# Benchtop bead extractor, 32 samples

**Who and why**
- Diagnostic and food-testing laboratories purify DNA and RNA by hand with magnetic beads. They want a benchtop machine that does the whole extraction unattended.

**What it must do**
- Process 32 samples a run from pre-filled kits. A kit is a 96-well deep plate to ANSI/SLAS: 127.76 x 85.48 mm, 44 mm high, wells at 9 mm pitch with conical bottoms. Flange heights vary within the standard.
- Each row of a kit serves two samples, in wells 1 to 6 and 7 to 12. Lysis is in the first well, elution in the last.
- Handle 50 µl to 1 ml a well.
- Warm the lysis and elution wells from 20 to 60 °C within 10 minutes.
- Let nothing reusable touch a sample.
- Draw off and filter aerosol. It need not be a safety cabinet.
- Withstand 70% ethanol and UV treatment between runs. No UV or motion with the door open.

**In the hand**
- The door opens with one gloved hand, at most 20 N, and stays where it is let go.
- The open door bears a hand leaning on its outer edge with 70 N.
- Plates and other disposables seat with at most 20 N.

**Limits**
- 500 mm each way, door shut and cord unplugged.
- At most 35 kg, for two people to lift.
- 100 to 240 V through an IEC 60320 C14 inlet; USB B for data; IEC 61010-1.
- Ships fully assembled by road.

**Business**
- 600 a year, build cost at most EUR 2,500.
- The maker is a small laboratory-instrument builder. Tools must be simple, without sliding cores, and assembly is by hand.

**Design reasoning**

## What the kits settle

Thirty-two samples of six wells need 192 wells, so the chamber takes two plates. Four lines of eight samples are worked at once, and each sample moves five pitches sideways, 45 mm.

The hard load cases are a hand on the open door, 70 N at its edge, and a drive that stalls against misplaced ware.

## Move the beads, not the liquid

Pipetting would need 32 channels with pumps, seals and tips. I move the beads instead. A magnet rod goes down inside a closed plastic sleeve, beads gather outside it, and both rise and move on. Withdrawing the rod and shaking the sleeve releases them. Only the plates and the moulded polypropylene combs of eight sleeves touch liquid.

The rods are 3.5 mm across, each a 20 mm magnet sealed in a stainless tube. Sleeves are eight-sided, so that their flats stir.

## Still plates, moving carriage

Moving the plates sideways would take their heaters along, with 32 wires flexing. Moving the rods flexes 14, for two motors and two sensors. The carriage moves.

Sleeve frame and rod frame share one upright rail. The sleeves travel 50 mm: raised, their tips clear the plates by 9 mm; lowered, they stop 1 mm above the well floors, or 0.6 mm if a comb drops through its play. That reaches 50 µl, which stands about 3 mm deep. The rods travel 100 mm, enough to leave the sleeves completely.

## One drive, used three times

A plain screw of 2 mm lead would hold the frames unpowered, but needs 50 turns for the rod stroke and shakes the sleeves slowly. A ball screw of 8 mm lead needs 12.5. The price is that it can run back when power fails.

At stall, 2π x 0.16 N m / 8 mm gives 126 N, about 115 N after friction. The portal is as wide as the carriage is tall between its outer faces, 206 mm, so all three motors, screws, nuts and nut holders are alike. That serves the cost aim.

## Hot cups under plates that vary

A flat hot plate would touch only the tips of conical wells. Each heated column instead stands in an aluminium strip with eight 90 degree cups, 4 mm deep. Fixed strips would either miss a plate or lift it, so they float 1 mm each way on springs. Rubber aprons close the deck round them.

The plate rests on ledges in a nest of 128.4 x 86.2 mm, about 0.3 mm free all round. Something must hold it down against the heater springs. Latches of 0.3 mm spring strip have three fingers, one for each standard flange height.

Eight 15 W elements draw 120 W, fans and display 10 W. That leaves 70 W of the 200 W, 24 V supply for three motors and the main board, whose peak draw is still to be worked out. Each element has a 145 °C thermal fuse in series, in case control fails.

## A door that gets leaned on

A side-hung door would sweep 376 mm of bench, and one that slides up would cover the display. A drop-down door reaches 231 mm forward.

The hand's lever is 239 mm, so the hinges take 70 x 239 = 16.7 N m. Each hinge leaf has a 22 mm tail, which swings back under an anchor behind the front plate: 380 N a side. The tail sees 380 x 16 / 107 = 57 MPa beside its knuckle. The anchors are screwed to the base, so the thin front plate isn't left to carry this alone.

A 3 mm steel backing stiffens the ABS door, carries the hinges and gives the latch magnet something to pull. Torsion springs balance most of the weight, and a band gripping the hinge shaft supplies the friction that holds the door part-way.

## Clean inside, dark outside

A folded, coated liner makes the chamber wipeable. The window is polycarbonate that blocks UV, with a lip seal round the opening. Two door switches in series, one near the top of the door and one half-way up, break the lamp's supply directly and are to pause the drives through the main board.

The rear wall needs a 116 mm slot for the moving column. Two shutters travel with the column and cover the slot, except for 8 mm each side where the drive arms reach through. A fan draws chamber air through a HEPA cassette, changed from inside.

## Tools only where shape pays

At 600 a year, moulds for every panel would eat the cost aim. Six front pieces, door included, are painted ABS with 2.5 mm walls, draft and cored bosses, each shaped for a tool that opens one way. The three large covers are 1 mm steel, laser-cut, folded and powder-coated; they hook in at the front and need screws only behind and below.

The chassis is 2 mm folded steel. Side frames and rear panel are zinc-plated so that they earth well; the front plate, seen with the door open, is powder-coated and bonded through a toothed washer. One side frame fits both sides by a half turn. The base is 6 mm aluminium: 907 cm³ weighs 2.4 kg, where steel would weigh 7.1 kg and use up nearly all the mass margin.

Frames, carriage and guides are milled aluminium, which needs no tool and holds the 9 mm pitch. Rod stems and the hinge shaft are turned.

## Bought in

Steppers with screws, miniature ball guides, sensors, heating elements, lamp, ballast, fans, filter, display, supply and inlet are standard units. The main board stands at the rear, where its USB port is to meet the panel.

## Order of assembly

Feet, posts and main board go on the base, then the deck with its guides and heaters. Portal, carriage and both frames are built aside and lowered in as one unit; slots in the portal's feet align the rods to the wells from front to back. The liner follows, then the front with side frames and door, then the rear panel, and last the covers.

For shipping, two thumbscrews pin the frames to the liner. In use they park on the rear panel.

## Check against the brief

**Samples:** met; 32 rods serve 192 wells. **Volume:** to be tested with beads. With a sleeve in it, 1 ml stands under 30 mm high in a 42 mm well.

**Warming:** to be tested. Eight wells of 1 ml take 8 x 4.2 x 40 = 1.3 kJ, 90 s at 15 W; heating the strip and passing heat through the plastic add to that. I estimate a time constant of 4 minutes. Over strips held at 60 °C the wells would then reach only 56.7 °C in 10 minutes, so the control must run the strips at 64 °C or more.

**Contact with samples:** to be tested. Only combs and plates are meant to touch them, but the sleeve frame comes within 1 mm of the plates, where mixing might splash it.

**Aerosol:** to be tested, at an estimated 10 m³/h. The gaps beside the column stay open, so this is no containment.

**Ethanol, UV and open door:** the lamp's interlock is laid out; the circuit that stops the drives isn't in the model yet and must be designed before release. Resistance and leakage are to be tested.

**Door force:** to be tested. The magnet's 10 N and the friction band make about 12 N at the hand. Balance and friction need trials on real springs.

**Leaning hand:** to be tested. The hinges have room to spare: if one side took the whole load, its tail would see 114 MPa, and its leaf 70 x 228 / 94.5 = 169 MPa across the inner screw hole, where 6061-T6 yields at 240 MPa. The backing has less. With a corner load on one side alone, its lower band twists at 134 MPa and bends at 101 MPa, together equal to 253 MPa, where plain S235 would yield at 235 MPa. Thicker steel finds no room between hinge springs and front plate, so the backing is of S500MC, which yields at 500 MPa; where two screw holes leave 30.2 of the band's 37 mm, it sees 253 x 37 / 30.2 = 310 MPa.

**Seating force:** to be tested; estimated at up to 13 N for a plate and 10 N for a comb.

**Size:** met; 435 wide, 445 high and 447 deep over keys and parked thumbscrews, where 500 mm is allowed.

**Mass:** estimated at 30 kg, to be weighed.

**Inlet:** met; a C14 inlet feeds a supply for 100 to 240 V. **USB:** to be tested, through an 18 x 17 mm opening in the rear panel; the port itself has yet to be added to the modelled board. **IEC 61010-1:** to be tested; the door switches and the bonding of the anodised base are points to prove. One stuck contact could leave the lamp lit with the door open, so a second switch lies in series; whether the magnet holds the door shut against both plungers is to be tested. Anodising insulates, so the base has a toothed washer under one chassis screw, on a spot masked from the anodising.

**Shipping:** to be tested.

**Cost:** not costed; a priced parts list must be held against the EUR 2,500. Like drives, folded covers and one side frame for both sides serve it.

**Other weak spots:** each frame hangs on two M3 screws 3 mm below its top edge, so a stall along the front row of wells pulls each with 115 x 93.5 / (2 x 3) = 1.8 kN. A stall at one corner could put up to 3.6 kN on one screw. Class 8.8 has a proof load of 2.9 kN, so class 12.9, with 4.9 kN, must be specified. With power off, only the motors' detent torque keeps the frames up. They could sink onto a hand in the chamber, but by their volumes they weigh only about 0.3 and 0.4 kg with all they carry, together 7 N, too little to hurt it. Since nothing may move with the door open, it is to be tested that each motor holds 4 N x 8 mm / 2π = 5 N mm unpowered.

design.py (build123d, millimetres) builds the pieces and their assembly, and ends with product, the parts list, where each made piece names the folder of its shop programs. Part 1 of 4:

FILE: design.py
"""Benchtop magnetic-rod nucleic acid extractor for 32 samples."""
from math import cos, radians, sin, sqrt, tan

from build123d import *


PX, NX, PY, NY, PZ, NZ = (1, 0, 0), (-1, 0, 0), (0, 1, 0), (0, -1, 0), (0, 0, 1), (0, 0, -1)
CUT = Mode.SUBTRACT
UP = (Align.CENTER, Align.CENTER, Align.MIN)
DOWN = (Align.CENTER, Align.CENTER, Align.MAX)
PITCH = {2.5: 0.45, 3: 0.5, 4: 0.7}                     # metric coarse threads
CLEAR3, CLEAR4, CLINCH3, CLINCH4 = 3.4, 4.5, 4.2, 5.4   # holes for screws and clinch nuts
COUNTERBORE3 = 6.4

# Casing: x = 0 is the middle of the door, y = 0 its face
WIDTH, DEPTH, HEIGHT, RIGHT = 435, 440, 445, 189
LEFT = RIGHT - WIDTH
BAND = LEFT + 54                        # right edge of the pillar, cap and left cover
FLOOR, SILL, WAIST, GROOVE = 16, 46, 295, 6
BROW = WAIST + GROOVE                   # lower edge of the fascia
HOOD = 137                              # depth of the front mouldings
SEAM = HOOD + GROOVE                    # front edge of the covers
WALL, DRAFT, CORNER = 2.5, 0.6, 3.5
SHUT_OFF, RETURN_ROOM = 3, 5            # lean of the edges at which cavity and core meet; gaps for them in the chassis
BOSS, PILOT = 6, 2.4                    # for 2.9 tapping screws
SKIN, SHEET, STOUT, PLATE = 1, 2, 3, 6  # covers, chassis, portal, base and deck
GAP_Z, GAP_X, GRIP_X, CHEEK_NOTCH = 280, (-78, -66), (-50, 90), (45, 58)    # finger gap
RECESS_Z, RECESS_Y = 326, (250, 269)
HOOK, HOOK_W, HOOK_X, HOOK_Z = 6, 16, (-160, -30, 100), (280, 410)          # at the covers' front edges
FOOT_W, FOOT_L, FOOT_INSET, FOOT_WALL, FOOT_SCREWS = 50, 90, 3, 5, 28

# Chassis
FACE, BACK, INSET = 19, DEPTH - SKIN, 7
CH_L, CH_R, CH_TOP = LEFT + INSET, RIGHT - INSET, HEIGHT - INSET - SHEET
BASE_TOP, EDGE_BREAK = FLOOR + PLATE, 0.5
LIP, FIT = 22, 0.5                      # width of screwed flanges; room between plates and bent sheet
LOCK_T, NUT_H, RING_T = 0.5, 3.2, 0.8   # toothed washers, M4 nuts, terminals
HATCH_L, HATCH_W = 254, 88              # the heaters come out through the base
HALF_TURN = Pos(LEFT + RIGHT, FACE + BACK) * Rot(0, 0, 180)     # takes the right side frame to the left

# Door and hinge
DOOR_X, DOOR_Z, DOOR_T = 188, 49, 16
PANE_W, PANE_H, PANE_T, PANE_Z, PANE_LAP = 328, 167, 3, 163.5, 7
BACKING_Y, BACKING_Z, SIGHT_W, SIGHT_H = DOOR_T - STOUT, 62, 286, 148
HINGE_Y, HINGE_Z, KNUCKLE, SHAFT = 8, 55, 5, 6
SHAFT_R = (SHAFT - 0.05) / 2
LEAF_X, LEAF_W, TAIL, TAIL_HALF = 105, 10, 22, 4
BRACKET_W, BRACKET_SCREW_Z, ANCHOR_W, ANCHOR_L, ANCHOR_EDGE = 20, 38, 14, 22, 1.5
BRACKET_X = LEAF_X + (LEAF_W + BRACKET_W) / 2 + 0.3
CLIP_X, CLIP_GROOVE, CLIP_T = BRACKET_X + BRACKET_W / 2 + 0.2, 4, 0.7
SHAFT_END = CLIP_X + 3
COIL_WIRE, COIL_PITCH, COIL_TURNS, COIL_LEG, COIL_X = 1.7, 2, 18.75, 18, (-76, -33, 33, 76)     # they balance the door within 250 N mm
COIL_R, COIL_L = BACKING_Y - HINGE_Y - COIL_WIRE / 2, COIL_PITCH * COIL_TURNS
BRAKE_T, BRAKE_W, BRAKE_H, BRAKE_WRAP, BRAKE_LEAN = 0.6, 24, 19, 290, 10
SEAL_W, SEAL_H, SEAL_Z = 322, 160, 168                  # inner edges of the door's seal
SEAL_SECTION = [(0, 0), (6, 0), (6, 0.8), (2, 0.8), (7.8, 2.8), (7.5, 3.5), (0, 0.9)]
MAGNET_AT, SWITCHES_AT, BUMPER_X, BUMPER_Z = (-152, 272), [(-177, 285), (-177, 180)], 91, 73
MAGNET_T, SHIM = 2, 1

# Display and keys
PANEL_Z, BEZEL_W, BEZEL_H = 379, 109, 76
SCREEN_X, SCREEN_W, SCREEN_H, GLASS_W, GLASS_H = -4, 78, 54, 84, 62
KEY_X, KEY_W, KEY_H, KEY_PITCH, KEY_TRAVEL = 45, 10, 7, 11, 0.3
KEY_ROWS = [KEY_PITCH * (2.5 - k) for k in range(6)]
PCB, PCB_Y, PCB_EARS = 1.6, 10, 41
KEY_BOARD = (-6, 19, -46, 46)
KEY_BOARD_HOLES = [(0, -PCB_EARS), (0, PCB_EARS), (13, 0)]

# Chamber and nests: ANSI/SLAS 1 footprint, 96 wells at 9 mm
CHAMBER_X, DECK, OPENING_H, BACK_WALL, ROOF = 165, 83, 166, 183, 306
WELL, SBS_L, SBS_W, SBS_FLANGE, SBS_H = 9, 127.76, 85.48, 7.62, 44
WELL_R, WELL_WALL, WELL_APEX = 4, 0.6, 0.6              # wells, cups and sleeves end in cones of 90 degrees
NEST_L, NEST_W, NEST_X, NEST_Y, LEDGE = 128.4, 86.2, 66, 108, 7
ROWS = [WELL * (k - 3.5) for k in range(8)]
STRIP_X = [WELL * (column - 6.5) for column in (1, 6, 7, 12)]
GUIDE_L, GUIDE_H, GUIDE_HALF, RIB_L, RIB_HALF, NIB_H = 100, 21, 6, 74, NEST_X - NEST_L / 2, 11
SIDE_RIB, GUIDE_SCREW_Y, SIDE_SCREW_X, LEAD_IN = 8, 32, 2.2, 2
BAR_W, BAR_H = 25, 18
LATCH_FINGERS = {SBS_FLANGE: 11, 6.1: 8, 2.41: 3.5}     # a finger's width for each flange height of ANSI/SLAS 3
LATCH_NOSES = (3.4, 3.2, 2.9)           # the shorter, stiffer fingers stand out less
LATCH_T, LATCH_SLIT, LATCH_FOOT, LATCH_Y, LATCH_ROOM = 0.3, 1, 8, 14.5, 2
LATCH_OVER, LATCH_RAMP, LATCH_TAIL, LATCH_ENTRY = 0.7, 35, 5, 35
LATCH_W = sum(LATCH_FINGERS.values()) + 2 * LATCH_SLIT
NOTCH_W = LATCH_W + 0.5
STRIP_W, STRIP_L, STRIP_R, STRIP_GROOVE, FLOAT = 7, 76, 1, 0.8, 1
APRON_T, APRON_W, APRON_FREE, APRON_GRIP, A1_MARK = 0.5, 4.5, 3, 0.15, 1.2
CARRIER_TOP = DECK - PLATE - FLOAT
STRIP_H = DECK + LEDGE + WELL_APEX + WELL_R - CARRIER_TOP
ELEMENT_L, ELEMENT_T, PAD_T, PAD_GAP, STRIP_SCREW_Y = 40, 2, 1, 0.8, 30.5
PROBE_D, PROBE_L, PROBE_Y, LEAD_SLEEVE = 3, 10, 24, 7   # thermistor at the rear, thermal fuse at the front
CARRIER_L, CARRIER_W, CARRIER_T, SHOULDER_L = 112, 76, 3, 16
CARRIER_PINS, CARRIER_STOPS = ([(x, y) for x in (-27, 27) for y in ys] for ys in ((-28, 28), (0,)))
STOP_L = CARRIER_T + 2 * FLOAT
SPRING_D, SPRING_WIRE, SPRING_L = 5.5, 0.45, SHOULDER_L - FLOAT - CARRIER_T

# Frames, rods and combs
TRAVERSE, SLEEVE_LIFT, ROD_LIFT, OVER = 5 * WELL, 50, 100, 1
ROD_X = [side * NEST_X + k * 3 * WELL for side in (-1, 1) for k in (-1, 1)]
SLEEVE_Z, SLEEVE_FRAME_T, SLEEVE_FRAME_W = DECK + 102, 8, 204
ROD_Z, ROD_FRAME_T, ROD_FRAME_W = DECK + 161, 6, 196
FRAME_FRONT, FRAME_BACK, FRAME_BAR, FRAME_SCREW_X = -46, 62, 7, 54
WINDOWS = [(-NEST_X, 37), (0, 61), (NEST_X, 37)]
T_LIP, T_HIGH, T_WIDE, T_NECK, T_END, T_NECK_END, T_CORNER, T_FLARE = 1.2, 1.6, 12.4, 9, 44, 46.5, 5, 0.9
COMB_W, COMB_T, COMB_TAB, COMB_CATCH, SLEEVE_L, SLEEVE_D, SLEEVE_WALL = 12, 1.2, -58, 40, 43.6, 6, 0.5
TAB_W, SLEEVE_MOUTH = 18, 0.8
CATCH_T, CATCH_W, CATCH_NOSE, CATCH_RISE, CATCH_RAMP = 0.25, 8, 12.5, 2.5, 30
ROD_D, ROD_L, MAGNET_D, MAGNET_L, STEM_THREAD, STEM_SPIGOT, STEM_RELIEF = 3.5, 49, 3, 20, 5.5, 5, 1.3
TUBE_NOSE, STEM_SLOT_W, STEM_SLOT_H = 0.8, 0.5, 0.8
TUBE_L, TUBE_BORE = TUBE_NOSE + MAGNET_L + STEM_SPIGOT, MAGNET_D + 0.1
DOWEL_D, DOWEL_L, DOWEL_X, TRANSIT_X = 2.5, 8, 44, -76
DOWEL_DEPTH, DOWEL_SLOT = DOWEL_L / 2 + 1.5, DOWEL_D + 2

# Carriage: size 9 wide miniature guides, NEMA 17 steppers
RAIL_W, RAIL_H, RAIL_PITCH, GUIDE_HIGH, BLOCK_W, BLOCK_L = 18, 7, 30, 12, 30, 39.3
BLOCK_HOLES = [(x, y) for x in (-10.5, 10.5) for y in (-6, 6)]
LIFT_T, LIFT_DROP, LIFT_STEM, LIFT_BAR, FRAME_SCREW_Z, LIFT_SHOULDER = 5, 20, 46, 120, -17, 1.5
SLEEVE_SCREW_Z, ROD_SCREW_Z = SLEEVE_FRAME_T - LIFT_DROP - FRAME_SCREW_Z, LIFT_DROP + FRAME_SCREW_Z
LIFT_Y = NEST_Y + FRAME_BACK + LIFT_T
COLUMN_Y, COLUMN_W, COLUMN_T, COLUMN_L, COLUMN_Z = LIFT_Y + GUIDE_HIGH, 30, 12, 190, DECK + 19
MID_Z, COLUMN_TOP = COLUMN_Z + COLUMN_L / 2, COLUMN_Z + COLUMN_L
SLEEVE_BLOCK_Z, ROD_BLOCK_Z = SLEEVE_Z + SLEEVE_FRAME_T - LIFT_DROP, ROD_Z + LIFT_DROP
SLOT_X, SHUTTER_X, SHUTTER_GAP = 58, 88, 23
SCREW_X, REACH, LEAD, SCREW_D, JOURNAL = 22.5, 44, 8, 8, 5
TONGUE_X, TONGUE_W, HOLDER_H, LUG_W, LUG_L, FLAG_T, FLAG_L = -4, 6, 18, 24, 32, 1.5, 7.5
NUT_D, NUT_HOLES, TONGUE_SCREWS, SENSOR_GAP, SENSOR_EARS, SENSOR_T = 18, 12.5, 5, 28, 9.5, 2.5
SCREW_Y = LIFT_Y + REACH
BOX_W, BOX_T, SHELF = 90, 8, 28
SADDLE_Y = SCREW_Y + SENSOR_GAP
SADDLE_BACK = SADDLE_Y + BOX_T
MOTOR, MOTOR_L, MOTOR_PILOT, BUSH_D = 42.3, 28, 22, 8       # stalled, a motor pushes 115 N: safe for a hand and for the guides
MOTOR_HOLES = [(x, y) for x in (-15.5, 15.5) for y in (-15.5, 15.5)]
SPAN = COLUMN_L + 2 * BOX_T             # from a motor's face to its bush
PORTAL_Y, PORTAL_X, PORTAL_LOW, PORTAL_TOP = SADDLE_BACK + GUIDE_HIGH, SPAN / 2, 75, 286
CROSS_RAIL_L, CROSS_RAIL_Z = 110, (MID_Z - 70, MID_Z + 70)
CROSS_Y, CROSS_Z = SADDLE_BACK + REACH, MID_Z - TONGUE_X
TRAY_Y, TRAY_X, TRAY_LOW, TRAY_TOP = CROSS_Y + SENSOR_GAP, PORTAL_X + 27, 130, 265

# Electrical units
SUPPLY_X, SUPPLY_L, SUPPLY_W, SUPPLY_H = -5, 215, 115, 30
BOARD_L, BOARD_W, BOARD_Y, BOARD_LIFT, USB_X = 220, 100, 386, 8, -20
BOARD_HOLES = [(x, y) for x in (-104, 0, 104) for y in (-44, 44)]
FAN, FAN_T, FAN_HOLES = 80, 25, 71.5
FILTER_W, FILTER_T, FILTER_RIM = 100, 25, 8
GASKET_T, GASKET_GAP = 2, 1.4           # free, and squeezed by 30%
LAMP_Y, LAMP_L, LAMP_DROP, HOLDER_X = 50, 212, 18, 111.5         # G5 caps
INLET_AT, STUD_AT, EARTH_TAB_L = (132, 215), (135, 150), 8
BRIDGE_W, BRIDGE_POST, BRIDGE_TIES, FLEX_D = 24, 35, (73, -47), 5.6     # the carriage's harness is tied to a bridge over the supply

# The inlet's switch: for each pole, a sprung plunger in the rocker snaps over the ridge of a contact blade
ROCKER_Y, ROCKER_L, ROCKER_W, ROCKER_TILT, ROCKER_STEM, ROCKER_PIN = -15, 16, 11.8, 12, 9, 2
POLES, BLADE_L, BLADE_W, BLADE_T, BLADE_SLOPE, RIDGE, SWITCH_DEPTH = [(0, -3), (0, 3)], 13, 3, 0.5, 20, 10, 12
PLUNGER_D, PLUNGER_L, PLUNGER_LIFT, CLICK_D, CLICK_WIRE, CLICK_SEAT = 2.5, 6, 1, 2.3, 0.3, 3
PLUNGER_OUT = (RIDGE * cos(radians(BLADE_SLOPE)) - PLUNGER_D / 2) / cos(radians(BLADE_SLOPE + ROCKER_TILT))
CLICK_L = CLICK_SEAT + PLUNGER_OUT - PLUNGER_L


def spots(points, way):
    """Places whose z axis points along way, as a screw's does toward its head."""
    return [Plane(point, z_dir=way).location for point in points]


def sunk(places, depth):
    return [place * Pos(0, 0, -depth) for place in places]


def behind(places, grip):
    """Where the nuts of these screws stand."""
    return [place * Rot(180, 0, 0) for place in sunk(places, grip)]


def within(frames, places):
    return [frame * place for frame in frames for place in places]


def mount(point, normal, along):
    """A place on a face, with its y axis along a cable."""
    return Plane(point, x_dir=Vector(along).cross(Vector(normal)), z_dir=normal).location


def flat(points, z=0):
    return [Pos(x, y, z) for x, y in points]


# Where the units stand
FEET = [Pos(x, y) for x in (LEFT + FOOT_INSET + FOOT_W / 2, RIGHT - FOOT_INSET - FOOT_W / 2)
        for y in (FOOT_INSET + FOOT_L / 2, DEPTH - FOOT_INSET - FOOT_L / 2)]
NESTS = [Pos(side * NEST_X, NEST_Y) for side in (-1, 1)]
SIDE_GUIDES = [Pos(0, NEST_Y, DECK) * Rot(0, 0, turn) * Pos(2 * NEST_X, 0) for turn in (180, 0)]
CENTRE_GUIDE = Pos(0, NEST_Y, DECK)
STRIPS = within(NESTS, [Pos(x, 0, CARRIER_TOP) for x in STRIP_X])
APRONS = {1: within(NESTS, flat([(x, 0) for x in STRIP_X[::3]], DECK - APRON_T)), 2: sunk(NESTS, APRON_T - DECK)}      # round one strip, and round two
A1_MARKS = within(NESTS, [Pos(STRIP_X[0], NEST_W / 2 + 3, DECK)])
CARRIAGE = Pos(-TRAVERSE / 2, 0, 0)
SLEEVE_FRAME, ROD_FRAME = (CARRIAGE * Pos(0, NEST_Y, z) for z in (SLEEVE_Z, ROD_Z))
LIFTS = [CARRIAGE * Pos(0, LIFT_Y, SLEEVE_BLOCK_Z) * Rot(0, 180, 0), CARRIAGE * Pos(0, LIFT_Y, ROD_BLOCK_Z)]
HOLDERS = [CARRIAGE * Pos(0, CROSS_Y, CROSS_Z) * Rot(0, -90, 0), *within(LIFTS, [Pos(SCREW_X, REACH)])]
LIFT_MOTORS = [Pos(side * SCREW_X, SCREW_Y, COLUMN_TOP + BOX_T) * Rot(0, 180, 0) for side in (-1, 1)]
MOTORS = [Pos(PORTAL_X, CROSS_Y, CROSS_Z) * Rot(0, -90, 0) * Rot(0, 0, -90), *within([CARRIAGE], LIFT_MOTORS)]
LIFT_RAIL = Pos(0, COLUMN_Y, MID_Z) * Rot(90, 0, 0)
CROSS_RAILS = [Pos(0, PORTAL_Y, z) * Rot(90, 0, 90) for z in CROSS_RAIL_Z]
CROSS_BLOCKS = [Pos(0, SADDLE_BACK, z) * Rot(90, 0, 90) for z in CROSS_RAIL_Z]
CROSS_SENSOR = Pos(-(TRAVERSE + HOLDER_H) / 2, TRAY_Y, CROSS_Z) * Rot(90, 0, -90)
LIFT_SENSORS = [Pos(-SCREW_X, SADDLE_Y, SLEEVE_BLOCK_Z + HOLDER_H / 2) * Rot(90, 0, 180),
                Pos(SCREW_X, SADDLE_Y, ROD_BLOCK_Z + HOLDER_H / 2) * Rot(90, 0, 0)]
HINGE = Pos(0, HINGE_Y, HINGE_Z)
LONG_SEALS = [mount((0, DOOR_T, SEAL_Z + side * SEAL_H / 2), PY, (0, 0, side)) for side in (-1, 1)]
SHORT_SEALS = [mount((side * SEAL_W / 2, DOOR_T, SEAL_Z), PY, (side, 0, 0)) for side in (-1, 1)]
KEY_PANEL = Pos(KEY_X, PCB_Y + PCB, PANEL_Z) * Rot(90, 0, 0)
KEYS = [KEY_PANEL * Pos(0, y, PCB) for y in KEY_ROWS]
SUPPLY = Pos(SUPPLY_X, TRAY_Y + STOUT, MID_Z) * Rot(-90, 0, 0)
BRIDGE = Pos(0, TRAY_Y + STOUT + BRIDGE_POST, MID_Z)
SHELF_TIE = Pos(0, SADDLE_BACK + SHELF - 6, COLUMN_TOP + BOX_T)
HATCH = Pos(0, NEST_Y, FLOOR - SKIN)
BOARD = Pos(0, BOARD_Y, BASE_TOP + BOARD_LIFT)
ROOF_FAN, REAR_FAN = Pos(110, 125, ROOF + SKIN), Pos(-130, BACK - SHEET, 340) * Rot(90, 0, 0)
FILTER_GRIP = FILTER_T + GASKET_GAP + SKIN
FILTER = ROOF_FAN * Pos(0, 0, -FILTER_GRIP)     # under the roof, where it is changed through the door
BALLAST = Pos(-50, 85, ROOF + SKIN)
LAMP_HOLDERS = [Pos(0, LAMP_Y, ROOF) * Rot(0, 0, turn) * Pos(HOLDER_X, 0) for turn in (180, 0)]
INLET = Pos(INLET_AT[0], BACK, INLET_AT[1]) * Rot(-90, 0, 0)
EARTH_STUD = [mount((STUD_AT[0], BACK, STUD_AT[1]), NY, PX)]
# The inlet's earth lies alone under the second nut, the tab for the supply's under the third; each nut has its toothed washer
EARTH_NUTS = within(EARTH_STUD, [Pos(0, 0, SHEET + LOCK_T + k * (NUT_H + RING_T + LOCK_T)) for k in range(3)])
EARTH_TAB = EARTH_NUTS[1] * Pos(0, 0, NUT_H)
*DOOR_SWITCHES, DOOR_MAGNET = (Pos(x, FACE, z) * Rot(90, 0, 0) for x, z in (*SWITCHES_AT, MAGNET_AT))

# Screws, each at the face that its head bears on
FOOT_BOLTS = spots([(0, side * FOOT_SCREWS / 2, FLOOR - FOOT_WALL) for side in (-1, 1)], NZ)
POST_BOLTS = flat([(x, y) for x in (-153, 153) for y in (62, 142)], DECK)
FRONT_BOLTS = spots([(CH_R, FACE + 12, z) for z in (60, 289, 410)], PX)
SIDE_BOLTS = FRONT_BOLTS + spots([(CH_R, BACK - 12, z) for z in (60, 275, 410)], PX)
FRAME_FEET = spots([(CH_R - 15, (FACE + BACK) / 2 + y, FLOOR) for y in (-104, 104)], NZ)
CHASSIS_BOLTS = within([Pos(), HALF_TURN], FRAME_FEET)
RIGHT_UNDER, LEFT_UNDER = (spots([(x, y, FLOOR - SKIN) for y in (170, 300)], NZ) for x in (RIGHT - 17, LEFT + 17))
RIGHT_REAR = spots([(RIGHT - 23, DEPTH, z) for z in (50, 265)], PY)
LEFT_REAR = spots([(LEFT + 23, DEPTH, z) for z in (50, 400)], PY)
TOP_REAR = spots([(RIGHT - 23, DEPTH, 330), (-150, DEPTH, HEIGHT - 22), (130, DEPTH, HEIGHT - 22)], PY)
COVER_BOLTS = RIGHT_REAR + LEFT_REAR + TOP_REAR
# A toothed washer earths each painted panel, and the base on a spot masked from anodising, to the plated chassis
BONDS = [FRONT_BOLTS[0], RIGHT_REAR[0], LEFT_REAR[0], TOP_REAR[0], CHASSIS_BOLTS[0]]
SILL_BOSSES = spots([(x, FACE, 34) for x in (-165, -55, 55, 165)], PY)
PILLAR_BOSSES, CAP_BOSSES = (spots([((LEFT + BAND) / 2, FACE, z) for z in zs], PY) for zs in ((50, 160, 265), (325, 415)))
FASCIA_BOSSES = spots([(x, FACE, z) for x in (-160, 160) for z in (325, 415)], PY)
TRIM_BOLTS = sunk(SILL_BOSSES + PILLAR_BOSSES + CAP_BOSSES + FASCIA_BOSSES, -SHEET)
CHEEK_BOSSES = spots([(CH_R - SHEET, y, z) for y in (55, 122) for z in (45, 155, 265)], NX)
DISPLAY_BOSSES = spots([(SCREEN_X + x, PCB_Y, PANEL_Z + z) for x in (-36, 36) for z in (-PCB_EARS, PCB_EARS)], PY)
KEY_BOSSES = spots([(KEY_X + x, PCB_Y, PANEL_Z + z) for x, z in KEY_BOARD_HOLES], PY)
DOOR_BOSSES = spots([(side * x, BACKING_Y, z) for side in (-1, 1) for x, z in ((40, 69), (142, 69), (176, 165), (110, 263))], PY)
LEAF_BOLTS = spots([(0, DOOR_T - HINGE_Y, z) for z in (11, 18)], PY)
LEAVES, BRACKETS = ([HINGE * Pos(side * x, 0) for side in (-1, 1)] for x in (LEAF_X, BRACKET_X))
BRACKET_BOLTS = spots([(0, FACE + SHEET + ANCHOR_L - HINGE_Y, z) for z in (0, BRACKET_SCREW_Z - HINGE_Z)], PY)
ANCHOR_BOLT = spots([(0, FACE + 14 - HINGE_Y, FLOOR - HINGE_Z)], NZ)
SHAFT_LOCK = spots([(6, FACE - HINGE_Y, 0)], PY)
BRAKE_BOLTS = spots([(x, BACKING_Y - HINGE_Y - BRAKE_T, BRAKE_H - 5) for x in (-6, 6)], NY)
COILS = [HINGE * Pos(x - COIL_L / 2, 0) * Rot(0, 90, 0) * Rot(0, 0, 180) for x in COIL_X]
COIL_LEGS = [Pos(COIL_R, 0) * Rot(90, 0, 0), Rot(0, 0, 360 * COIL_TURNS) * Pos(COIL_R, 0, COIL_L) * Rot(-90, 0, 0)]
LINER_BOLTS = [place for side in (-1, 1) for place in spots([(side * (CHAMBER_X + SKIN), y, DECK - PLATE / 2) for y in (45, 160)], (side, 0, 0))]
LINER_BOLTS += spots([(x, BACK_WALL + SKIN, DECK - PLATE / 2) for x in (-110, 110)], PY)
SIDE_GUIDE_BOLTS = flat([(SIDE_SCREW_X, y) for y in (-GUIDE_SCREW_Y, GUIDE_SCREW_Y)], LEDGE)
CENTRE_GUIDE_BOLTS = spots([(0, y, -PLATE) for y in (-GUIDE_SCREW_Y, GUIDE_SCREW_Y)], NZ)
BAR_BOLTS = spots([(x, BACK_WALL - BAR_W / 2, DECK - PLATE) for x in (-135, 0, 135)], NZ)
GUIDE_LATCH = Pos(0, LATCH_Y)
CENTRE_LATCHES = [Rot(0, 0, turn) * GUIDE_LATCH for turn in (0, 180)]
PLATE_LATCHES = within(SIDE_GUIDES, [GUIDE_LATCH]) + within([CENTRE_GUIDE], CENTRE_LATCHES)
LATCH_BOLTS = flat([(3 - LATCH_FOOT, y) for y in (-7, 7)], LATCH_T)
COMB_LATCHES = [Pos(x, COMB_CATCH + CATCH_NOSE, -CATCH_T) * Rot(0, 0, 180) for x in ROD_X]
STRIP_BOLTS = spots([(0, y, -CARRIER_T) for y in (-STRIP_SCREW_Y, STRIP_SCREW_Y)], NZ)
CARRIER_BOLTS, CARRIER_STOP_BOLTS = (within(NESTS, spots([(x, y, DECK - PLATE) for x, y in pins], NZ)) for pins in (CARRIER_PINS, CARRIER_STOPS))
HATCH_BOLTS = spots([(x, side * (HATCH_W / 2 + 6), 0) for x in (-90, 90) for side in (-1, 1)], NZ)
ROD_SEATS = [(x, y) for x in ROD_X for y in ROWS]
FRAME_BOLTS = spots([(x, -LIFT_T - FRAME_BAR, FRAME_SCREW_Z) for x in (-FRAME_SCREW_X, FRAME_SCREW_X)], NY)
DOWELS = spots([(x, -DOWEL_L / 2 - LIFT_T, FRAME_SCREW_Z) for x in (-DOWEL_X, DOWEL_X)], PY)
# For shipping, a thumbscrew goes through each frame's rear bar into a socket on the liner; in use both are parked on the rear panel
TRANSIT_SOCKETS = within([CARRIAGE], spots([(TRANSIT_X, BACK_WALL, z) for z in (SLEEVE_Z + SLEEVE_SCREW_Z, ROD_Z + ROD_SCREW_Z)], NY))
TRANSIT_BOLTS = spots([(x, BACK, 340) for x in (-15, 15)], PY)
BLOCK_BOLTS = flat(BLOCK_HOLES, LIFT_T)
LIFT_BLOCK = Rot(90, 0, 0)
TONGUE_ENDS = spots([(TONGUE_X, -REACH, z) for z in (-TONGUE_SCREWS, TONGUE_SCREWS)], NY)
NUT_BOLTS = spots([(0, y, -HOLDER_H / 2) for y in (-NUT_HOLES, NUT_HOLES)], NZ)
SENSOR_BOLTS = flat([(-SENSOR_EARS, 0), (SENSOR_EARS, 0)])
STOP_HEAD = HOLDER_H / 2 + 2.75
STOP_BOLTS = [place for side, z, lift in ((-1, SLEEVE_BLOCK_Z, SLEEVE_LIFT), (1, ROD_BLOCK_Z, ROD_LIFT))
              for place in spots([(side * COLUMN_W / 2, COLUMN_Y + COLUMN_T / 2, z + h) for h in (-lift - STOP_HEAD, OVER + STOP_HEAD)], (side, 0, 0))]
COLUMN_SEATS = [(x, COLUMN_Y + COLUMN_T / 2) for x in (-4.5, 4.5)]
SADDLE_SEATS = [(x, SADDLE_Y + BOX_T / 2) for x in (-35, 35)]
COLUMN_ENDS, SADDLE_ENDS = (flat(seats, COLUMN_TOP) + spots([(x, y, COLUMN_Z) for x, y in seats], NZ) for seats in (COLUMN_SEATS, SADDLE_SEATS))
SHUTTER_SEATS = [(31, z) for z in (-(COLUMN_L + BOX_T) / 2, (COLUMN_L + BOX_T) / 2)]
SHUTTERS = [Pos(0, COLUMN_Y, MID_Z) * Rot(0, turn, 0) for turn in (180, 0)]
SHUTTER_BOLTS = spots([(x, 0, z) for x, z in SHUTTER_SEATS], NY)
PORTAL_BOLTS = flat([(side * (PORTAL_X + 18), CROSS_Y + y) for side in (-1, 1) for y in (-16, 12)], BASE_TOP + STOUT)
TRAY_BOLTS = spots([(side * (TRAY_X - 9), TRAY_Y + STOUT, z) for side in (-1, 1) for z in (TRAY_LOW + 10, TRAY_TOP - 10)], PY)
SUPPLY_BOLTS = spots([(x, y, -STOUT) for x in (-75, 75) for y in (-25, 25)], NZ)
FAN_CORNERS = [(x * FAN_HOLES / 2, y * FAN_HOLES / 2) for x in (-1, 1) for y in (-1, 1)]
FILTER_CORNERS = [(x * (FILTER_W - FILTER_RIM) / 2, y * (FILTER_W - FILTER_RIM) / 2) for x in (-1, 1) for y in (-1, 1)]
FILTER_BOLTS = behind(within([FILTER], flat(FILTER_CORNERS)), 0)
BRIDGE_BOLTS = spots([(5 - BRIDGE_W / 2, SHEET, side * (SUPPLY_W / 2 + 5)) for side in (-1, 1)], PY)
BALLAST_BOLTS = flat([(-45, 0), (45, 0)], 2)
LAMP_BOLTS = flat([(0, -10), (0, 10)], SKIN)
INLET_BOLTS = flat([(-20, 0), (20, 0)], 3)

# Adhesive mounts for cable ties, by the piece that carries them
TIES = {
    "Base plate-1": {name: mount((x, y, BASE_TOP), PZ, PY) for name, x, y in (
        ("nest 1", -NEST_X, 205), ("under 1", -NEST_X, 290), ("nest 2", NEST_X, 205), ("under 2", NEST_X, 290),
        ("bay front", -195, 120), ("bay side", -190, 225), ("bay rear", -170, 330), ("bay middle", -155, 245), ("right", 145, 345))},
    "Liner-1": {**{name: mount((x, y, ROOF + SKIN), PZ, PX) for name, x, y in (("lamp", 45, LAMP_Y), ("fan lead", -25, 150), ("roof", -110, 150))},
                **{name: mount((-CHAMBER_X - SKIN, 150, z), NX, PZ) for name, z in (("wall top", 245), ("wall foot", 110))}},
    "Front plate-1": {"panel": mount((-75, FACE + SHEET, 360), PY, PX),
                      **{name: mount((-195, FACE + SHEET, z), PY, PZ) for name, z in (("corner", 320), ("pillar top", 230), ("pillar foot", 100))}},
    "Rear panel-1": {name: mount((-130, BACK - SHEET, z), NY, PZ) for name, z in (("rear top", 250), ("rear foot", 120))},
    "Portal-1": {"portal": mount((PORTAL_X, CROSS_Y, 100), PX, PZ)},
    "Supply tray-1": {"tray": mount((CROSS_SENSOR.position.X, TRAY_Y, 150), NY, PZ), "mains": mount((TRAY_X - 10, TRAY_Y + STOUT, 180), PY, PZ)},
    "Saddle-1": {"saddle": CARRIAGE * mount((-36, SADDLE_Y, 240), NY, PZ)},
}
TIE_MOUNTS = {name: place for places in TIES.values() for name, place in places.items()}


def rail_seats(length):
    count = length // RAIL_PITCH + 1
    return flat([(0, RAIL_PITCH * (k - (count - 1) / 2)) for k in range(count)])


# Features that many pieces share
def block(x0, x1, y0, y1, z0, z1, mode=Mode.ADD):
    with Locations((min(x0, x1), min(y0, y1), min(z0, z1))):
        Box(abs(x1 - x0), abs(y1 - y0), abs(z1 - z0), align=Align.MIN, mode=mode)


def drill(places, d, depth):
    with Locations(*places):
        Cylinder(d / 2, depth, align=DOWN, mode=CUT)


def tap(places, d, depth):
    """A blind thread, with its core hole three pitches deeper."""
    drill(places, d, depth)
    drill(places, d - PITCH[d], depth + 3 * PITCH[d])


def flange(start, end, out, up, reach, t):
    """A leg bent toward up, inside radius t, on a sheet that runs toward out; start to end is the outside corner."""
    edge = Vector(end) - Vector(start)
    with BuildSketch(Plane(start, x_dir=out, z_dir=Vector(out).cross(Vector(up)))) as section:
        with Locations((-2 * t, 2 * t)):
            Circle(2 * t)
            Circle(t, mode=CUT)
            Rectangle(2 * t, 2 * t, align=(Align.MIN, Align.MAX), mode=Mode.INTERSECT)
        with Locations((-t, 2 * t)):
            Rectangle(t, reach - 2 * t, align=Align.MIN)
    extrude(section.sketch, edge.length, dir=edge.normalized())


def bent_strip(plane, points, t, width):
    """Spring strip along a line of points, bent at an inside radius of 4 t, to both sides of a plane."""
    with BuildSketch(plane) as section:
        with BuildLine():
            FilletPolyline(*points, radius=4.5 * t)
        trace(line_width=t)
    extrude(section.sketch, width / 2, both=True)


def grille(place, t):
    """Slots in front of a fan, too narrow for a finger, and its screw holes."""
    with BuildSketch(Plane(place)) as slots:
        for y in range(-32, 33, 8):
            with Locations((0, y)):
                SlotOverall(round(2 * sqrt(37 ** 2 - y ** 2)), 5)
        with Locations(*FAN_CORNERS):
            Circle(2.6)
    extrude(slots.sketch, -t, mode=CUT)


def tapered(outline, plane, amount, angle, mode=Mode.ADD, blend=0):
    """Extrudes an outline from a plane, narrowing by a draft angle; blend rounds its far edges."""
    with BuildPart(mode=Mode.PRIVATE) as body:
        extrude(outline, amount, taper=angle)
        if blend:
            fillet(body.edges().group_by(Axis.Z)[-1], blend)
    add(plane * body.part, mode=mode)


def drafted(x0, x1, z0, z1, front, corner=CORNER, mode=Mode.ADD, blend=0, angle=DRAFT):
    """A block from the mouldings' rear edge forward to y = front."""
    with BuildSketch() as outline:
        with Locations(((x0 + x1) / 2, (z0 + z1) / 2)):
            RectangleRounded(x1 - x0, z1 - z0, corner)
    tapered(outline.sketch, Plane.XZ.offset(-HOOD), HOOD - front, angle, mode, blend)


def chassis_room(mode):
    """What the front mouldings leave free behind the front plate."""
    drafted(LEFT + WALL, RIGHT - WALL, 0, HEIGHT - WALL, FACE, 1, mode, angle=SHUT_OFF)


def notches(boxes, mode):
    """Gaps in a moulding's rim, which widen from the back of its face rearward."""
    for x0, x1, z0, z1 in boxes:
        with BuildSketch() as outline:
            with Locations((x0, z0)):
                Rectangle(x1 - x0, z1 - z0, align=Align.MIN)
        tapered(outline.sketch, Plane.XZ.offset(-WALL), WALL - FACE, -SHUT_OFF, mode)


def bosses(places, height):
    with Locations(*places):
        Cone(BOSS / 2 + height * tan(radians(DRAFT)), BOSS / 2, height, align=DOWN)
        Cone(PILOT / 2 - height * tan(radians(DRAFT)), PILOT / 2, height, align=DOWN, mode=CUT)


def hood(x0, x1, z0, z1, screws):
    """A front moulding: a shell whose hidden walls run out behind the front plate as tapering returns."""
    drafted(x0, x1, z0, z1, 0)
    chamfer(faces().sort_by(Axis.Y)[0].edges(), 1.2)
    drafted(x0 + WALL, x1 - WALL, z0 + WALL, z1 - WALL, WALL, 2.6, CUT, 1)
    chassis_room(CUT)
    bosses(screws, FACE - WALL)


# Front mouldings: painted ABS
FASCIA_BOX, CAP_BOX = (-RIGHT, RIGHT, BROW, HEIGHT), (LEFT, BAND, BROW, HEIGHT)
PILLAR_BOX, SILL_BOX, CHEEK_RIM = (LEFT, BAND, FLOOR, WAIST), (-RIGHT, RIGHT, FLOOR, SILL), CH_R + FIT
HINGE_ROOM_X, HINGE_ROOM_W = BRACKET_X - LEAF_W / 2, BRACKET_W + LEAF_W + 2
SILL_NOTCHES = [(x - HINGE_ROOM_W / 2, x + HINGE_ROOM_W / 2, SILL - 6, SILL) for x in (-HINGE_ROOM_X, HINGE_ROOM_X)]
DOOR_NOTCHES = [(-SHAFT_END - 1, SHAFT_END + 1, DOOR_Z, DOOR_Z + 4), (*GRIP_X, GAP_Z - 4, GAP_Z)]


def make_fascia():
    with BuildPart() as fascia:
        hood(*FASCIA_BOX, FASCIA_BOSSES)
        with BuildSketch(Plane.XZ):
            with Locations((0, PANEL_Z)):
                RectangleRounded(BEZEL_W + 0.4, BEZEL_H + 0.4, 1.2)
        extrude(amount=-SKIN, mode=CUT)
        with BuildSketch(Plane.XZ):
            with Locations((2, PANEL_Z)):
                RectangleRounded(BEZEL_W - 10, BEZEL_H - 10, 1)
        extrude(amount=-WALL, mode=CUT)
        bosses(DISPLAY_BOSSES + KEY_BOSSES, PCB_Y - WALL)
    return fascia.part


def make_corner_cap():
    with BuildPart() as cap:
        hood(*CAP_BOX, CAP_BOSSES)
    return cap.part


def make_pillar():
    with BuildPart() as pillar:
        hood(*PILLAR_BOX, PILLAR_BOSSES)
    return pillar.part


def cheek_body(inset, depth, mode=Mode.ADD, blend=0):
    with BuildSketch() as outline:
        Polygon((FACE + FIT, FLOOR + FIT), (HOOD, FLOOR + FIT), (HOOD, WAIST), (CHEEK_NOTCH[1], WAIST), (CHEEK_NOTCH[0], GAP_Z), (FACE + FIT, GAP_Z), align=None)
        offset(amount=-inset, kind=Kind.INTERSECTION)
        fillet(outline.vertices(), 2)
    tapered(outline.sketch, Plane.YZ.offset(CHEEK_RIM), RIGHT - depth - CHEEK_RIM, 1, mode, blend)


def make_cheek():
    with BuildPart() as cheek:
        cheek_body(0, 0)
        chamfer(cheek.faces().sort_by(Axis.X)[-1].edges(), 1.2)
        cheek_body(WALL, WALL, CUT, 1)
        bosses(CHEEK_BOSSES, INSET + SHEET - WALL)      # screwed to the side frame
    return cheek.part


def make_sill():
    with BuildPart() as sill:
        hood(*SILL_BOX, SILL_BOSSES)
        block(0, RIGHT, FACE, HOOD, FLOOR, SILL, CUT)
        notches(SILL_NOTCHES, CUT)      # room for the hinges
    return sill.part


def make_bezel():
    with BuildPart() as bezel:
        with BuildSketch():
            RectangleRounded(BEZEL_W, BEZEL_H, 1)
            with Locations((SCREEN_X, 0)):
                RectangleRounded(SCREEN_W, SCREEN_H, 0.5, mode=CUT)
            with Locations(*[(KEY_X, y) for y in KEY_ROWS]):
                RectangleRounded(KEY_W + 0.6, KEY_H + 0.6, 1.8, mode=CUT)
        extrude(amount=SKIN)
    return bezel.part


def door_outline(inset):
    with BuildSketch() as outline:
        Polygon((-DOOR_X, DOOR_Z), (DOOR_X, DOOR_Z), (DOOR_X, GAP_Z), (GAP_X[1], GAP_Z), (GAP_X[0], WAIST - 1), (-DOOR_X, WAIST - 1), align=None)
        offset(amount=-inset, kind=Kind.INTERSECTION)
        fillet(outline.vertices(), 2.5)
    return outline.sketch


def pane_outline(grow):
    with BuildSketch() as outline:
        with Locations((0, PANE_Z)):
            RectangleRounded(PANE_W + 2 * grow, PANE_H + 2 * grow, max(4 + grow, 2))
    return outline.sketch


def make_door():
    back = Plane.XZ.offset(-DOOR_T)
    with BuildPart() as door:
        tapered(door_outline(0), back, DOOR_T, 1)
        chamfer(door.faces().sort_by(Axis.Y)[0].edges(), 1.2)
        tapered(door_outline(WALL), back, DOOR_T - WALL, 1, CUT, 1)
        tapered(pane_outline(WALL), Plane.XZ.offset(-BACKING_Y), BACKING_Y - WALL, -1)      # a wall round the pane shuts the door's hollow
        fillet(door.faces().filter_by(Plane.XZ).sort_by(Axis.Y)[1].inner_wires().edges(), WALL / 2)
        tapered(pane_outline(0.5), Plane.XZ.offset(-BACKING_Y), BACKING_Y - WALL - PANE_T, 1, CUT, WALL / 2)
        extrude(Plane.XZ * pane_outline(0.5), -PANE_T, mode=CUT)
        extrude(Plane.XZ * pane_outline(-PANE_LAP), -DOOR_T, mode=CUT)
        bosses(DOOR_BOSSES, BACKING_Y - WALL)
        notches(DOOR_NOTCHES, CUT)      # room for the hinge, and for fingers to hook behind the face
    return door.part


def make_window():
    with BuildPart() as window:
        extrude(pane_outline(0), PANE_T)
    return window.part


def make_door_backing():
    with BuildPart() as backing:
        with BuildSketch(Plane.XZ.offset(-DOOR_T)):
            add(door_outline(WALL + 0.5))
            with Locations((0, PANE_Z + PANE_H / 2)):
                RectangleRounded(SIGHT_W, SIGHT_H, 12, align=(Align.CENTER, Align.MAX), mode=CUT)
        extrude(amount=STOUT)
        block(-DOOR_X, DOOR_X, 0, DOOR_T, DOOR_Z, BACKING_Z, CUT)
        drill(sunk(DOOR_BOSSES, -STOUT) + within(LEAVES, LEAF_BOLTS), CLEAR3, STOUT)
        drill(within([HINGE], sunk(BRAKE_BOLTS, BRAKE_T)), 3, STOUT)
    return backing.part


def make_door_seal(length):
    """A mitred length of lip profile; it lies on the door's backing, its lip against the front plate round the opening, and keeps in UV light and air."""
    with BuildPart() as seal:
        with BuildSketch(Plane.YZ):
            Polygon(*SEAL_SECTION, align=None)
        extrude(amount=length, both=True)
        for side in (-1, 1):
            split(bisect_by=Plane((side * length / 2, 0, 0), z_dir=(-side, 1, 0)))
    return seal.part


def make_door_brake():
    """A greased band that grips the fixed shaft with 380 N mm, so that the door stays where it is let go."""
    r, back = SHAFT_R + BRAKE_T / 2, BACKING_Y - HINGE_Y - BRAKE_T / 2
    start = Vector(r, 0).rotate(Axis.Z, -BRAKE_LEAN)
    knee = start.Y + (back - start.X) / tan(radians(BRAKE_LEAN))
    with BuildPart() as brake:
        with BuildSketch(Plane.YZ):
            with BuildLine():
                curl = CenterArc((0, 0), r, -BRAKE_LEAN, -BRAKE_WRAP)
                Line(curl @ 1, curl @ 1 + curl % 1)
            trace(line_width=BRAKE_T)
        extrude(amount=BRAKE_W / 2, both=True)
        bent_strip(Plane.YZ, [start, (back, knee), (back, BRAKE_H)], BRAKE_T, BRAKE_W)
        drill(BRAKE_BOLTS, CLEAR3, BRAKE_T)
    return brake.part


def make_hinge_leaf():
    """Screwed to the door's backing; its tail swings up against the anchor when the door lies level."""
    back = BACKING_Y - HINGE_Y
    with BuildPart() as leaf:
        with BuildSketch(Plane.YZ) as side:
            Polygon((-TAIL_HALF, -TAIL), (TAIL_HALF, -TAIL), (TAIL_HALF, -6), (back, -3), (back, 21.5), (-TAIL_HALF, 21.5),
                    (-TAIL_HALF, 6), (-KNUCKLE, 2), (-KNUCKLE, -2), (-TAIL_HALF, -6), align=None)
            fillet(side.vertices().filter_by(lambda v: abs(v.Y) < 10), 4)
            Circle(SHAFT / 2, mode=CUT)
        extrude(amount=LEAF_W / 2, both=True)
        drill(sunk(LEAF_BOLTS, STOUT), 3, back + TAIL_HALF)
    return leaf.part


def make_hinge_bracket():
    back, foot = FACE - HINGE_Y, BRACKET_SCREW_Z - HINGE_Z
    with BuildPart() as bracket:
        with BuildSketch(Plane.YZ) as side:
            Polygon((0, KNUCKLE), (0, -KNUCKLE), (7.5, -KNUCKLE), (7.5, foot + 5), (1, foot + 5), (1, foot - 10), (back, foot - 10), (back, KNUCKLE), align=None)
            fillet(side.vertices().filter_by(lambda v: v.X == 7.5), 2.6)
            Circle(KNUCKLE)
            Circle(SHAFT / 2, mode=CUT)
        extrude(amount=BRACKET_W / 2, both=True)
        drill(sunk(BRACKET_BOLTS, ANCHOR_L + SHEET) + SHAFT_LOCK, 4, back)
    return bracket.part


def make_hinge_anchor():
    """Stands behind the front plate; its head stops the leaf's tail, and it leads the open door's leverage into the base."""
    with BuildPart() as anchor:
        with BuildSketch(Plane.XZ.offset(HINGE_Y - FACE - SHEET)) as outline:
            with Locations((0, TAIL_HALF)):
                Rectangle(BRACKET_W + 2 * LEAF_W + 2, 8, align=(Align.CENTER, Align.MIN))
                Rectangle(ANCHOR_W, HINGE_Z + TAIL_HALF - BASE_TOP - SHEET, align=(Align.CENTER, Align.MAX))
            fillet(outline.vertices().filter_by(lambda v: abs(v.X) == ANCHOR_W / 2 and v.Y > 0), 3.2)
        extrude(amount=-ANCHOR_L)
        chamfer(anchor.faces().sort_by(Axis.Y)[0].edges(), ANCHOR_EDGE)
        drill(BRACKET_BOLTS, CLEAR4, ANCHOR_L)
        tap(sunk(ANCHOR_BOLT, PLATE + SHEET), 4, 7.5)
    return anchor.part


def make_hinge_shaft():
    with BuildPart() as shaft:
        Cylinder(SHAFT_R, 2 * SHAFT_END)
        chamfer(shaft.edges().filter_by(GeomType.CIRCLE), 0.5)
        with Locations(*[(0, 0, side * (CLIP_X + 0.4)) for side in (-1, 1)]):
            Cylinder(SHAFT / 2, 0.8, mode=CUT)
            Cylinder(CLIP_GROOVE / 2, 0.8)
    return shaft.part


def make_door_spring():
    with BuildPart() as spring:
        add(turned((2 * COIL_R + COIL_WIRE + 0.04, -COIL_PITCH / 2, COIL_L + COIL_PITCH / 2), bore=2 * COIL_R - COIL_WIRE - 0.04))
        with Locations(*COIL_LEGS):
            Cylinder(COIL_WIRE / 2, COIL_LEG, align=UP)
    return spring.part


def make_foot():
    top = Plane((0, 0, FLOOR), x_dir=PX, z_dir=NZ)
    with BuildPart() as foot:
        with BuildSketch(mode=Mode.PRIVATE) as outline:
            RectangleRounded(FOOT_W, FOOT_L, 2)
        tapered(outline.sketch, top, FLOOR, 2)
        with BuildSketch(mode=Mode.PRIVATE) as pockets:
            with GridLocations(27, 0, 2, 1):
                RectangleRounded(13, FOOT_L - 2 * FOOT_WALL, 3)
        tapered(pockets.sketch, top, FLOOR - FOOT_WALL, 2, CUT)
        drill(FOOT_BOLTS, CLEAR4, FOOT_WALL)
        drill(behind(FOOT_BOLTS, 0), 10, FLOOR)
    return foot.part


# Covers: powder-coated steel
def hooks(points, inward, depth):
    """Tabs of a front flange that pass through the chassis, whose far face is at depth, and slide forward behind it."""
    half, drop = Vector(inward).cross(Vector(PY)) * HOOK_W / 2, depth + 0.2
    for point in map(Vector, points):
        knee = point + Vector(inward) * (drop + SKIN) + (0, SKIN, 0)
        flange(point - half, point + half, NY, inward, drop - SKIN, SKIN)
        flange(knee - half, knee + half, inward, NY, HOOK + SKIN, SKIN)


def make_top_cover():
    t, b, side = SKIN, 2 * SKIN, RIGHT - CH_R + SHEET
    slope = Vector(0, RECESS_Y[0] - RECESS_Y[1], RECESS_Z - BROW - b).normalized()
    low, out = Vector(RIGHT, RECESS_Y[1], BROW + b), Vector(0, -slope.Z, slope.Y)
    with BuildPart() as cover:
        block(-RIGHT, RIGHT - b, SEAM + b, DEPTH - b, HEIGHT - t, HEIGHT)
        flange((RIGHT, SEAM + b, HEIGHT), (RIGHT, DEPTH - b, HEIGHT), PX, NZ, HEIGHT - RECESS_Z - b, t)
        with BuildSketch(Plane.YZ.offset(RIGHT)):
            Polygon((RECESS_Y[0], RECESS_Z), (RECESS_Y[1], BROW + b), (DEPTH - b, BROW + b), (DEPTH - b, RECESS_Z + b),
                    (RECESS_Y[0], RECESS_Z + b), align=None)
        extrude(amount=-t)
        flange(low + out * b + slope * 2, low + out * b + slope * 20, out, NX, side, t)
        flange((RIGHT, RECESS_Y[1] + b, BROW), (RIGHT, 410, BROW), NZ, NX, side, t)
        flange((-RIGHT, SEAM, HEIGHT), (RIGHT - 6, SEAM, HEIGHT), NY, NZ, HEIGHT - CH_TOP, t)
        hooks([(x, SEAM, HEIGHT) for x in HOOK_X], NZ, HEIGHT - CH_TOP + SHEET)
        flange((RIGHT, SEAM + b, RECESS_Z), (RIGHT, RECESS_Y[0] - 4, RECESS_Z), NZ, NX, side, t)
        block(-RIGHT, b - RIGHT, SEAM + 9, 411, HEIGHT - t, HEIGHT, CUT)
        flange((-RIGHT, SEAM + 10, HEIGHT), (-RIGHT, 410, HEIGHT), NX, NZ, HEIGHT - CH_TOP + SHEET, t)    # stands on the side frame
        flange((-RIGHT, DEPTH, HEIGHT), (RIGHT - 6, DEPTH, HEIGHT), PY, NZ, 30, t)
        flange((RIGHT, DEPTH, BROW + b), (RIGHT, DEPTH, HEIGHT - 32), PY, NX, 30, t)
        drill(TOP_REAR, CLEAR4, t)
    return cover.part


def make_right_cover():
    t, b, side, low = SKIN, 2 * SKIN, RIGHT - CH_R + SHEET, FLOOR - SKIN
    with BuildPart() as cover:
        block(RIGHT - t, RIGHT, SEAM + b, DEPTH - b, low + b, WAIST - b)
        flange((RIGHT, SEAM, FLOOR + 4), (RIGHT, SEAM, WAIST - b - 1), NY, NX, side, t)
        hooks([(RIGHT, SEAM, HOOK_Z[0])], NX, side + SHEET)
        flange((RIGHT, SEAM + b + 1, WAIST), (RIGHT, 410, WAIST), PZ, NX, side, t)
        flange((RIGHT, 150, low), (RIGHT, 320, low), NZ, NX, 25, t)
        flange((RIGHT, DEPTH, low + b), (RIGHT, DEPTH, WAIST - b), PY, NX, 30, t)
        drill(RIGHT_UNDER + RIGHT_REAR, CLEAR4, t)
    return cover.part


def make_left_cover():
    t, b, low = SKIN, 2 * SKIN, FLOOR - SKIN
    with BuildPart() as cover:
        block(LEFT, LEFT + t, SEAM + b, DEPTH - b, low + b, HEIGHT - b)
        flange((LEFT, SEAM + b, HEIGHT), (LEFT, DEPTH - b, HEIGHT), PZ, PX, BAND - LEFT, t)
        flange((LEFT, SEAM, FLOOR + 4), (LEFT, SEAM, HEIGHT - 6), NY, PX, INSET + SHEET, t)
        hooks([(LEFT, SEAM, z) for z in HOOK_Z], PX, INSET + 2 * SHEET)
        flange((LEFT, 150, low), (LEFT, 320, low), NZ, PX, 25, t)
        flange((LEFT, DEPTH, low + b), (LEFT, DEPTH, HEIGHT - b - 1), PY, PX, 30, t)
        drill(LEFT_UNDER + LEFT_REAR, CLEAR4, t)
        with BuildSketch(Plane.YZ.offset(LEFT)):    # air inlet
            with Locations((229, 110)), GridLocations(10, 50, 12, 2):
                SlotOverall(40, 4, rotation=90)
        extrude(amount=t, mode=CUT)
    return cover.part

# Chassis
def make_base_plate():
    with BuildPart() as base:
        block(CH_L + SHEET + FIT, CH_R - SHEET - FIT, FACE + FIT, BACK - SHEET - FIT, FLOOR, BASE_TOP)
        with Locations(HATCH):
            Box(HATCH_L, HATCH_W, DECK, mode=CUT)
        fillet(base.edges().filter_by(Axis.Z), 4)
        chamfer(base.faces().filter_by(Plane.XY).edges(), EDGE_BREAK)
        drill(CHASSIS_BOLTS + within(BRACKETS, ANCHOR_BOLT), CLEAR4, PLATE)
        drill(within(FEET, FOOT_BOLTS) + within([HATCH], HATCH_BOLTS) + RIGHT_UNDER + LEFT_UNDER + PORTAL_BOLTS + POST_BOLTS, 4, DECK)
        drill(within([BOARD], flat(BOARD_HOLES)), 3, DECK)
    return base.part


def make_hatch():
    with BuildPart() as hatch:
        with BuildSketch():
            RectangleRounded(HATCH_L + 12, HATCH_W + 24, 4)
        extrude(amount=SKIN)
        drill(HATCH_BOLTS, CLEAR4, SKIN)
    return hatch.part


def make_front_plate():
    t, b = SHEET, 2 * SHEET
    with BuildPart() as plate:
        block(CH_L + b, CH_R - b, FACE, FACE + t, BASE_TOP + b, CH_TOP - b)
        for x, out, gap in ((CH_L, NX, WAIST - RETURN_ROOM), (CH_R, PX, BROW)):
            for z0, z1 in ((BASE_TOP + b, gap), (BROW + RETURN_ROOM, CH_TOP - b - 1)):
                flange((x, FACE, z0), (x, FACE, z1), out, PY, LIP, t)
        flange((CH_L + b + 1, FACE, CH_TOP), (CH_R - b - 1, FACE, CH_TOP), PZ, PY, SEAM + 8 - FACE, t)
        flange((CH_L + LIP + 5, FACE, BASE_TOP), (CH_R - LIP - 5, FACE, BASE_TOP), NZ, PY, LIP, t)
        with BuildSketch(Plane.XZ.offset(-FACE)):
            with Locations((0, DECK + OPENING_H / 2)):
                RectangleRounded(2 * CHAMBER_X, OPENING_H, 1)
            with Locations((8, PANEL_Z)):           # behind the display
                RectangleRounded(125, 92, 4)
            with Locations(*[(side * LEAF_X, HINGE_Z + TAIL_HALF + 1) for side in (-1, 1)]):
                Rectangle(LEAF_W + 1, TAIL + 4, align=(Align.CENTER, Align.MAX))
            with Locations(*[(x - COIL_L / 2, HINGE_Z + COIL_R + COIL_WIRE / 2) for x in COIL_X]):
                Rectangle(4, 3, align=(Align.CENTER, Align.MAX))
            with Locations(*SWITCHES_AT):
                Rectangle(10.2, 10.2)
        extrude(amount=-t, mode=CUT)
        with Locations(*[(x, SEAM - FIT, CH_TOP) for x in HOOK_X]):
            Box(HOOK_W + 2 * FIT, LIP, t, align=(Align.CENTER, Align.MIN, Align.MAX), mode=CUT)
        drill(FRONT_BOLTS + within([HALF_TURN], SIDE_BOLTS[3:]), CLEAR4, t)
        drill(within(BRACKETS, sunk(BRACKET_BOLTS, ANCHOR_L) + sunk(ANCHOR_BOLT, PLATE)), CLEAR4, t)
        drill(TRIM_BOLTS + [DOOR_MAGNET], CLEAR3, t)
    return plate.part


def make_side_frame():
    t, b, x, top = SHEET, 2 * SHEET, CH_R - SHEET, CH_TOP - SHEET
    y0, y1, slot = FACE + b + 0.5, BACK - b - 0.5, SEAM + SKIN + HOOK / 2
    with BuildPart() as frame:
        block(x - t, x, y0, y1, BASE_TOP + b, top - b)
        flange((x, y0, top), (x, y1, top), PZ, NX, 60, t)
        flange((x, y0, BASE_TOP), (x, y1, BASE_TOP), NZ, NX, LIP, t)
        with BuildSketch(Plane.YZ.offset(x)):
            with Locations(((y0 + y1) / 2, 160)):
                RectangleRounded(140, 220, 10)
            with Locations(*[(y, z) for y in (slot, FACE + BACK - slot) for z in HOOK_Z]):
                Rectangle(2 * (slot - SEAM + FIT), HOOK_W + 2 * FIT)
        extrude(amount=-t, mode=CUT)
        drill(sunk(CHEEK_BOSSES, -t), CLEAR3, t)
        drill(sunk(SIDE_BOLTS, t) + sunk(FRAME_FEET, PLATE), CLINCH4, t)
    return frame.part


def make_rear_panel():
    t, b = SHEET, 2 * SHEET
    with BuildPart() as panel:
        block(CH_L + b, CH_R - b, BACK - t, BACK, FLOOR, CH_TOP - b)
        for x, out in ((CH_L, NX), (CH_R, PX)):
            flange((x, BACK, FLOOR), (x, BACK, CH_TOP - b - 1), out, NY, LIP, t)
        flange((CH_L + b + 1, BACK, CH_TOP), (CH_R - b - 1, BACK, CH_TOP), PZ, NY, LIP, t)
        grille(REAR_FAN, t)
        with BuildSketch(Plane.XZ.offset(-BACK)):
            with Locations(INLET_AT):
                RectangleRounded(28, 48, 1)
            with Locations((USB_X, BASE_TOP + BOARD_LIFT + 7)):
                RectangleRounded(18, 17, 1)
        extrude(amount=t, mode=CUT)
        drill(SIDE_BOLTS[3:] + within([HALF_TURN], FRONT_BOLTS), CLEAR4, t)
        drill(sunk(COVER_BOLTS, SKIN), CLINCH4, t)
        drill(sunk(within([INLET], INLET_BOLTS), 3) + TRANSIT_BOLTS, CLINCH3, t)
        drill(behind(EARTH_STUD, 0), 4, t)
    return panel.part
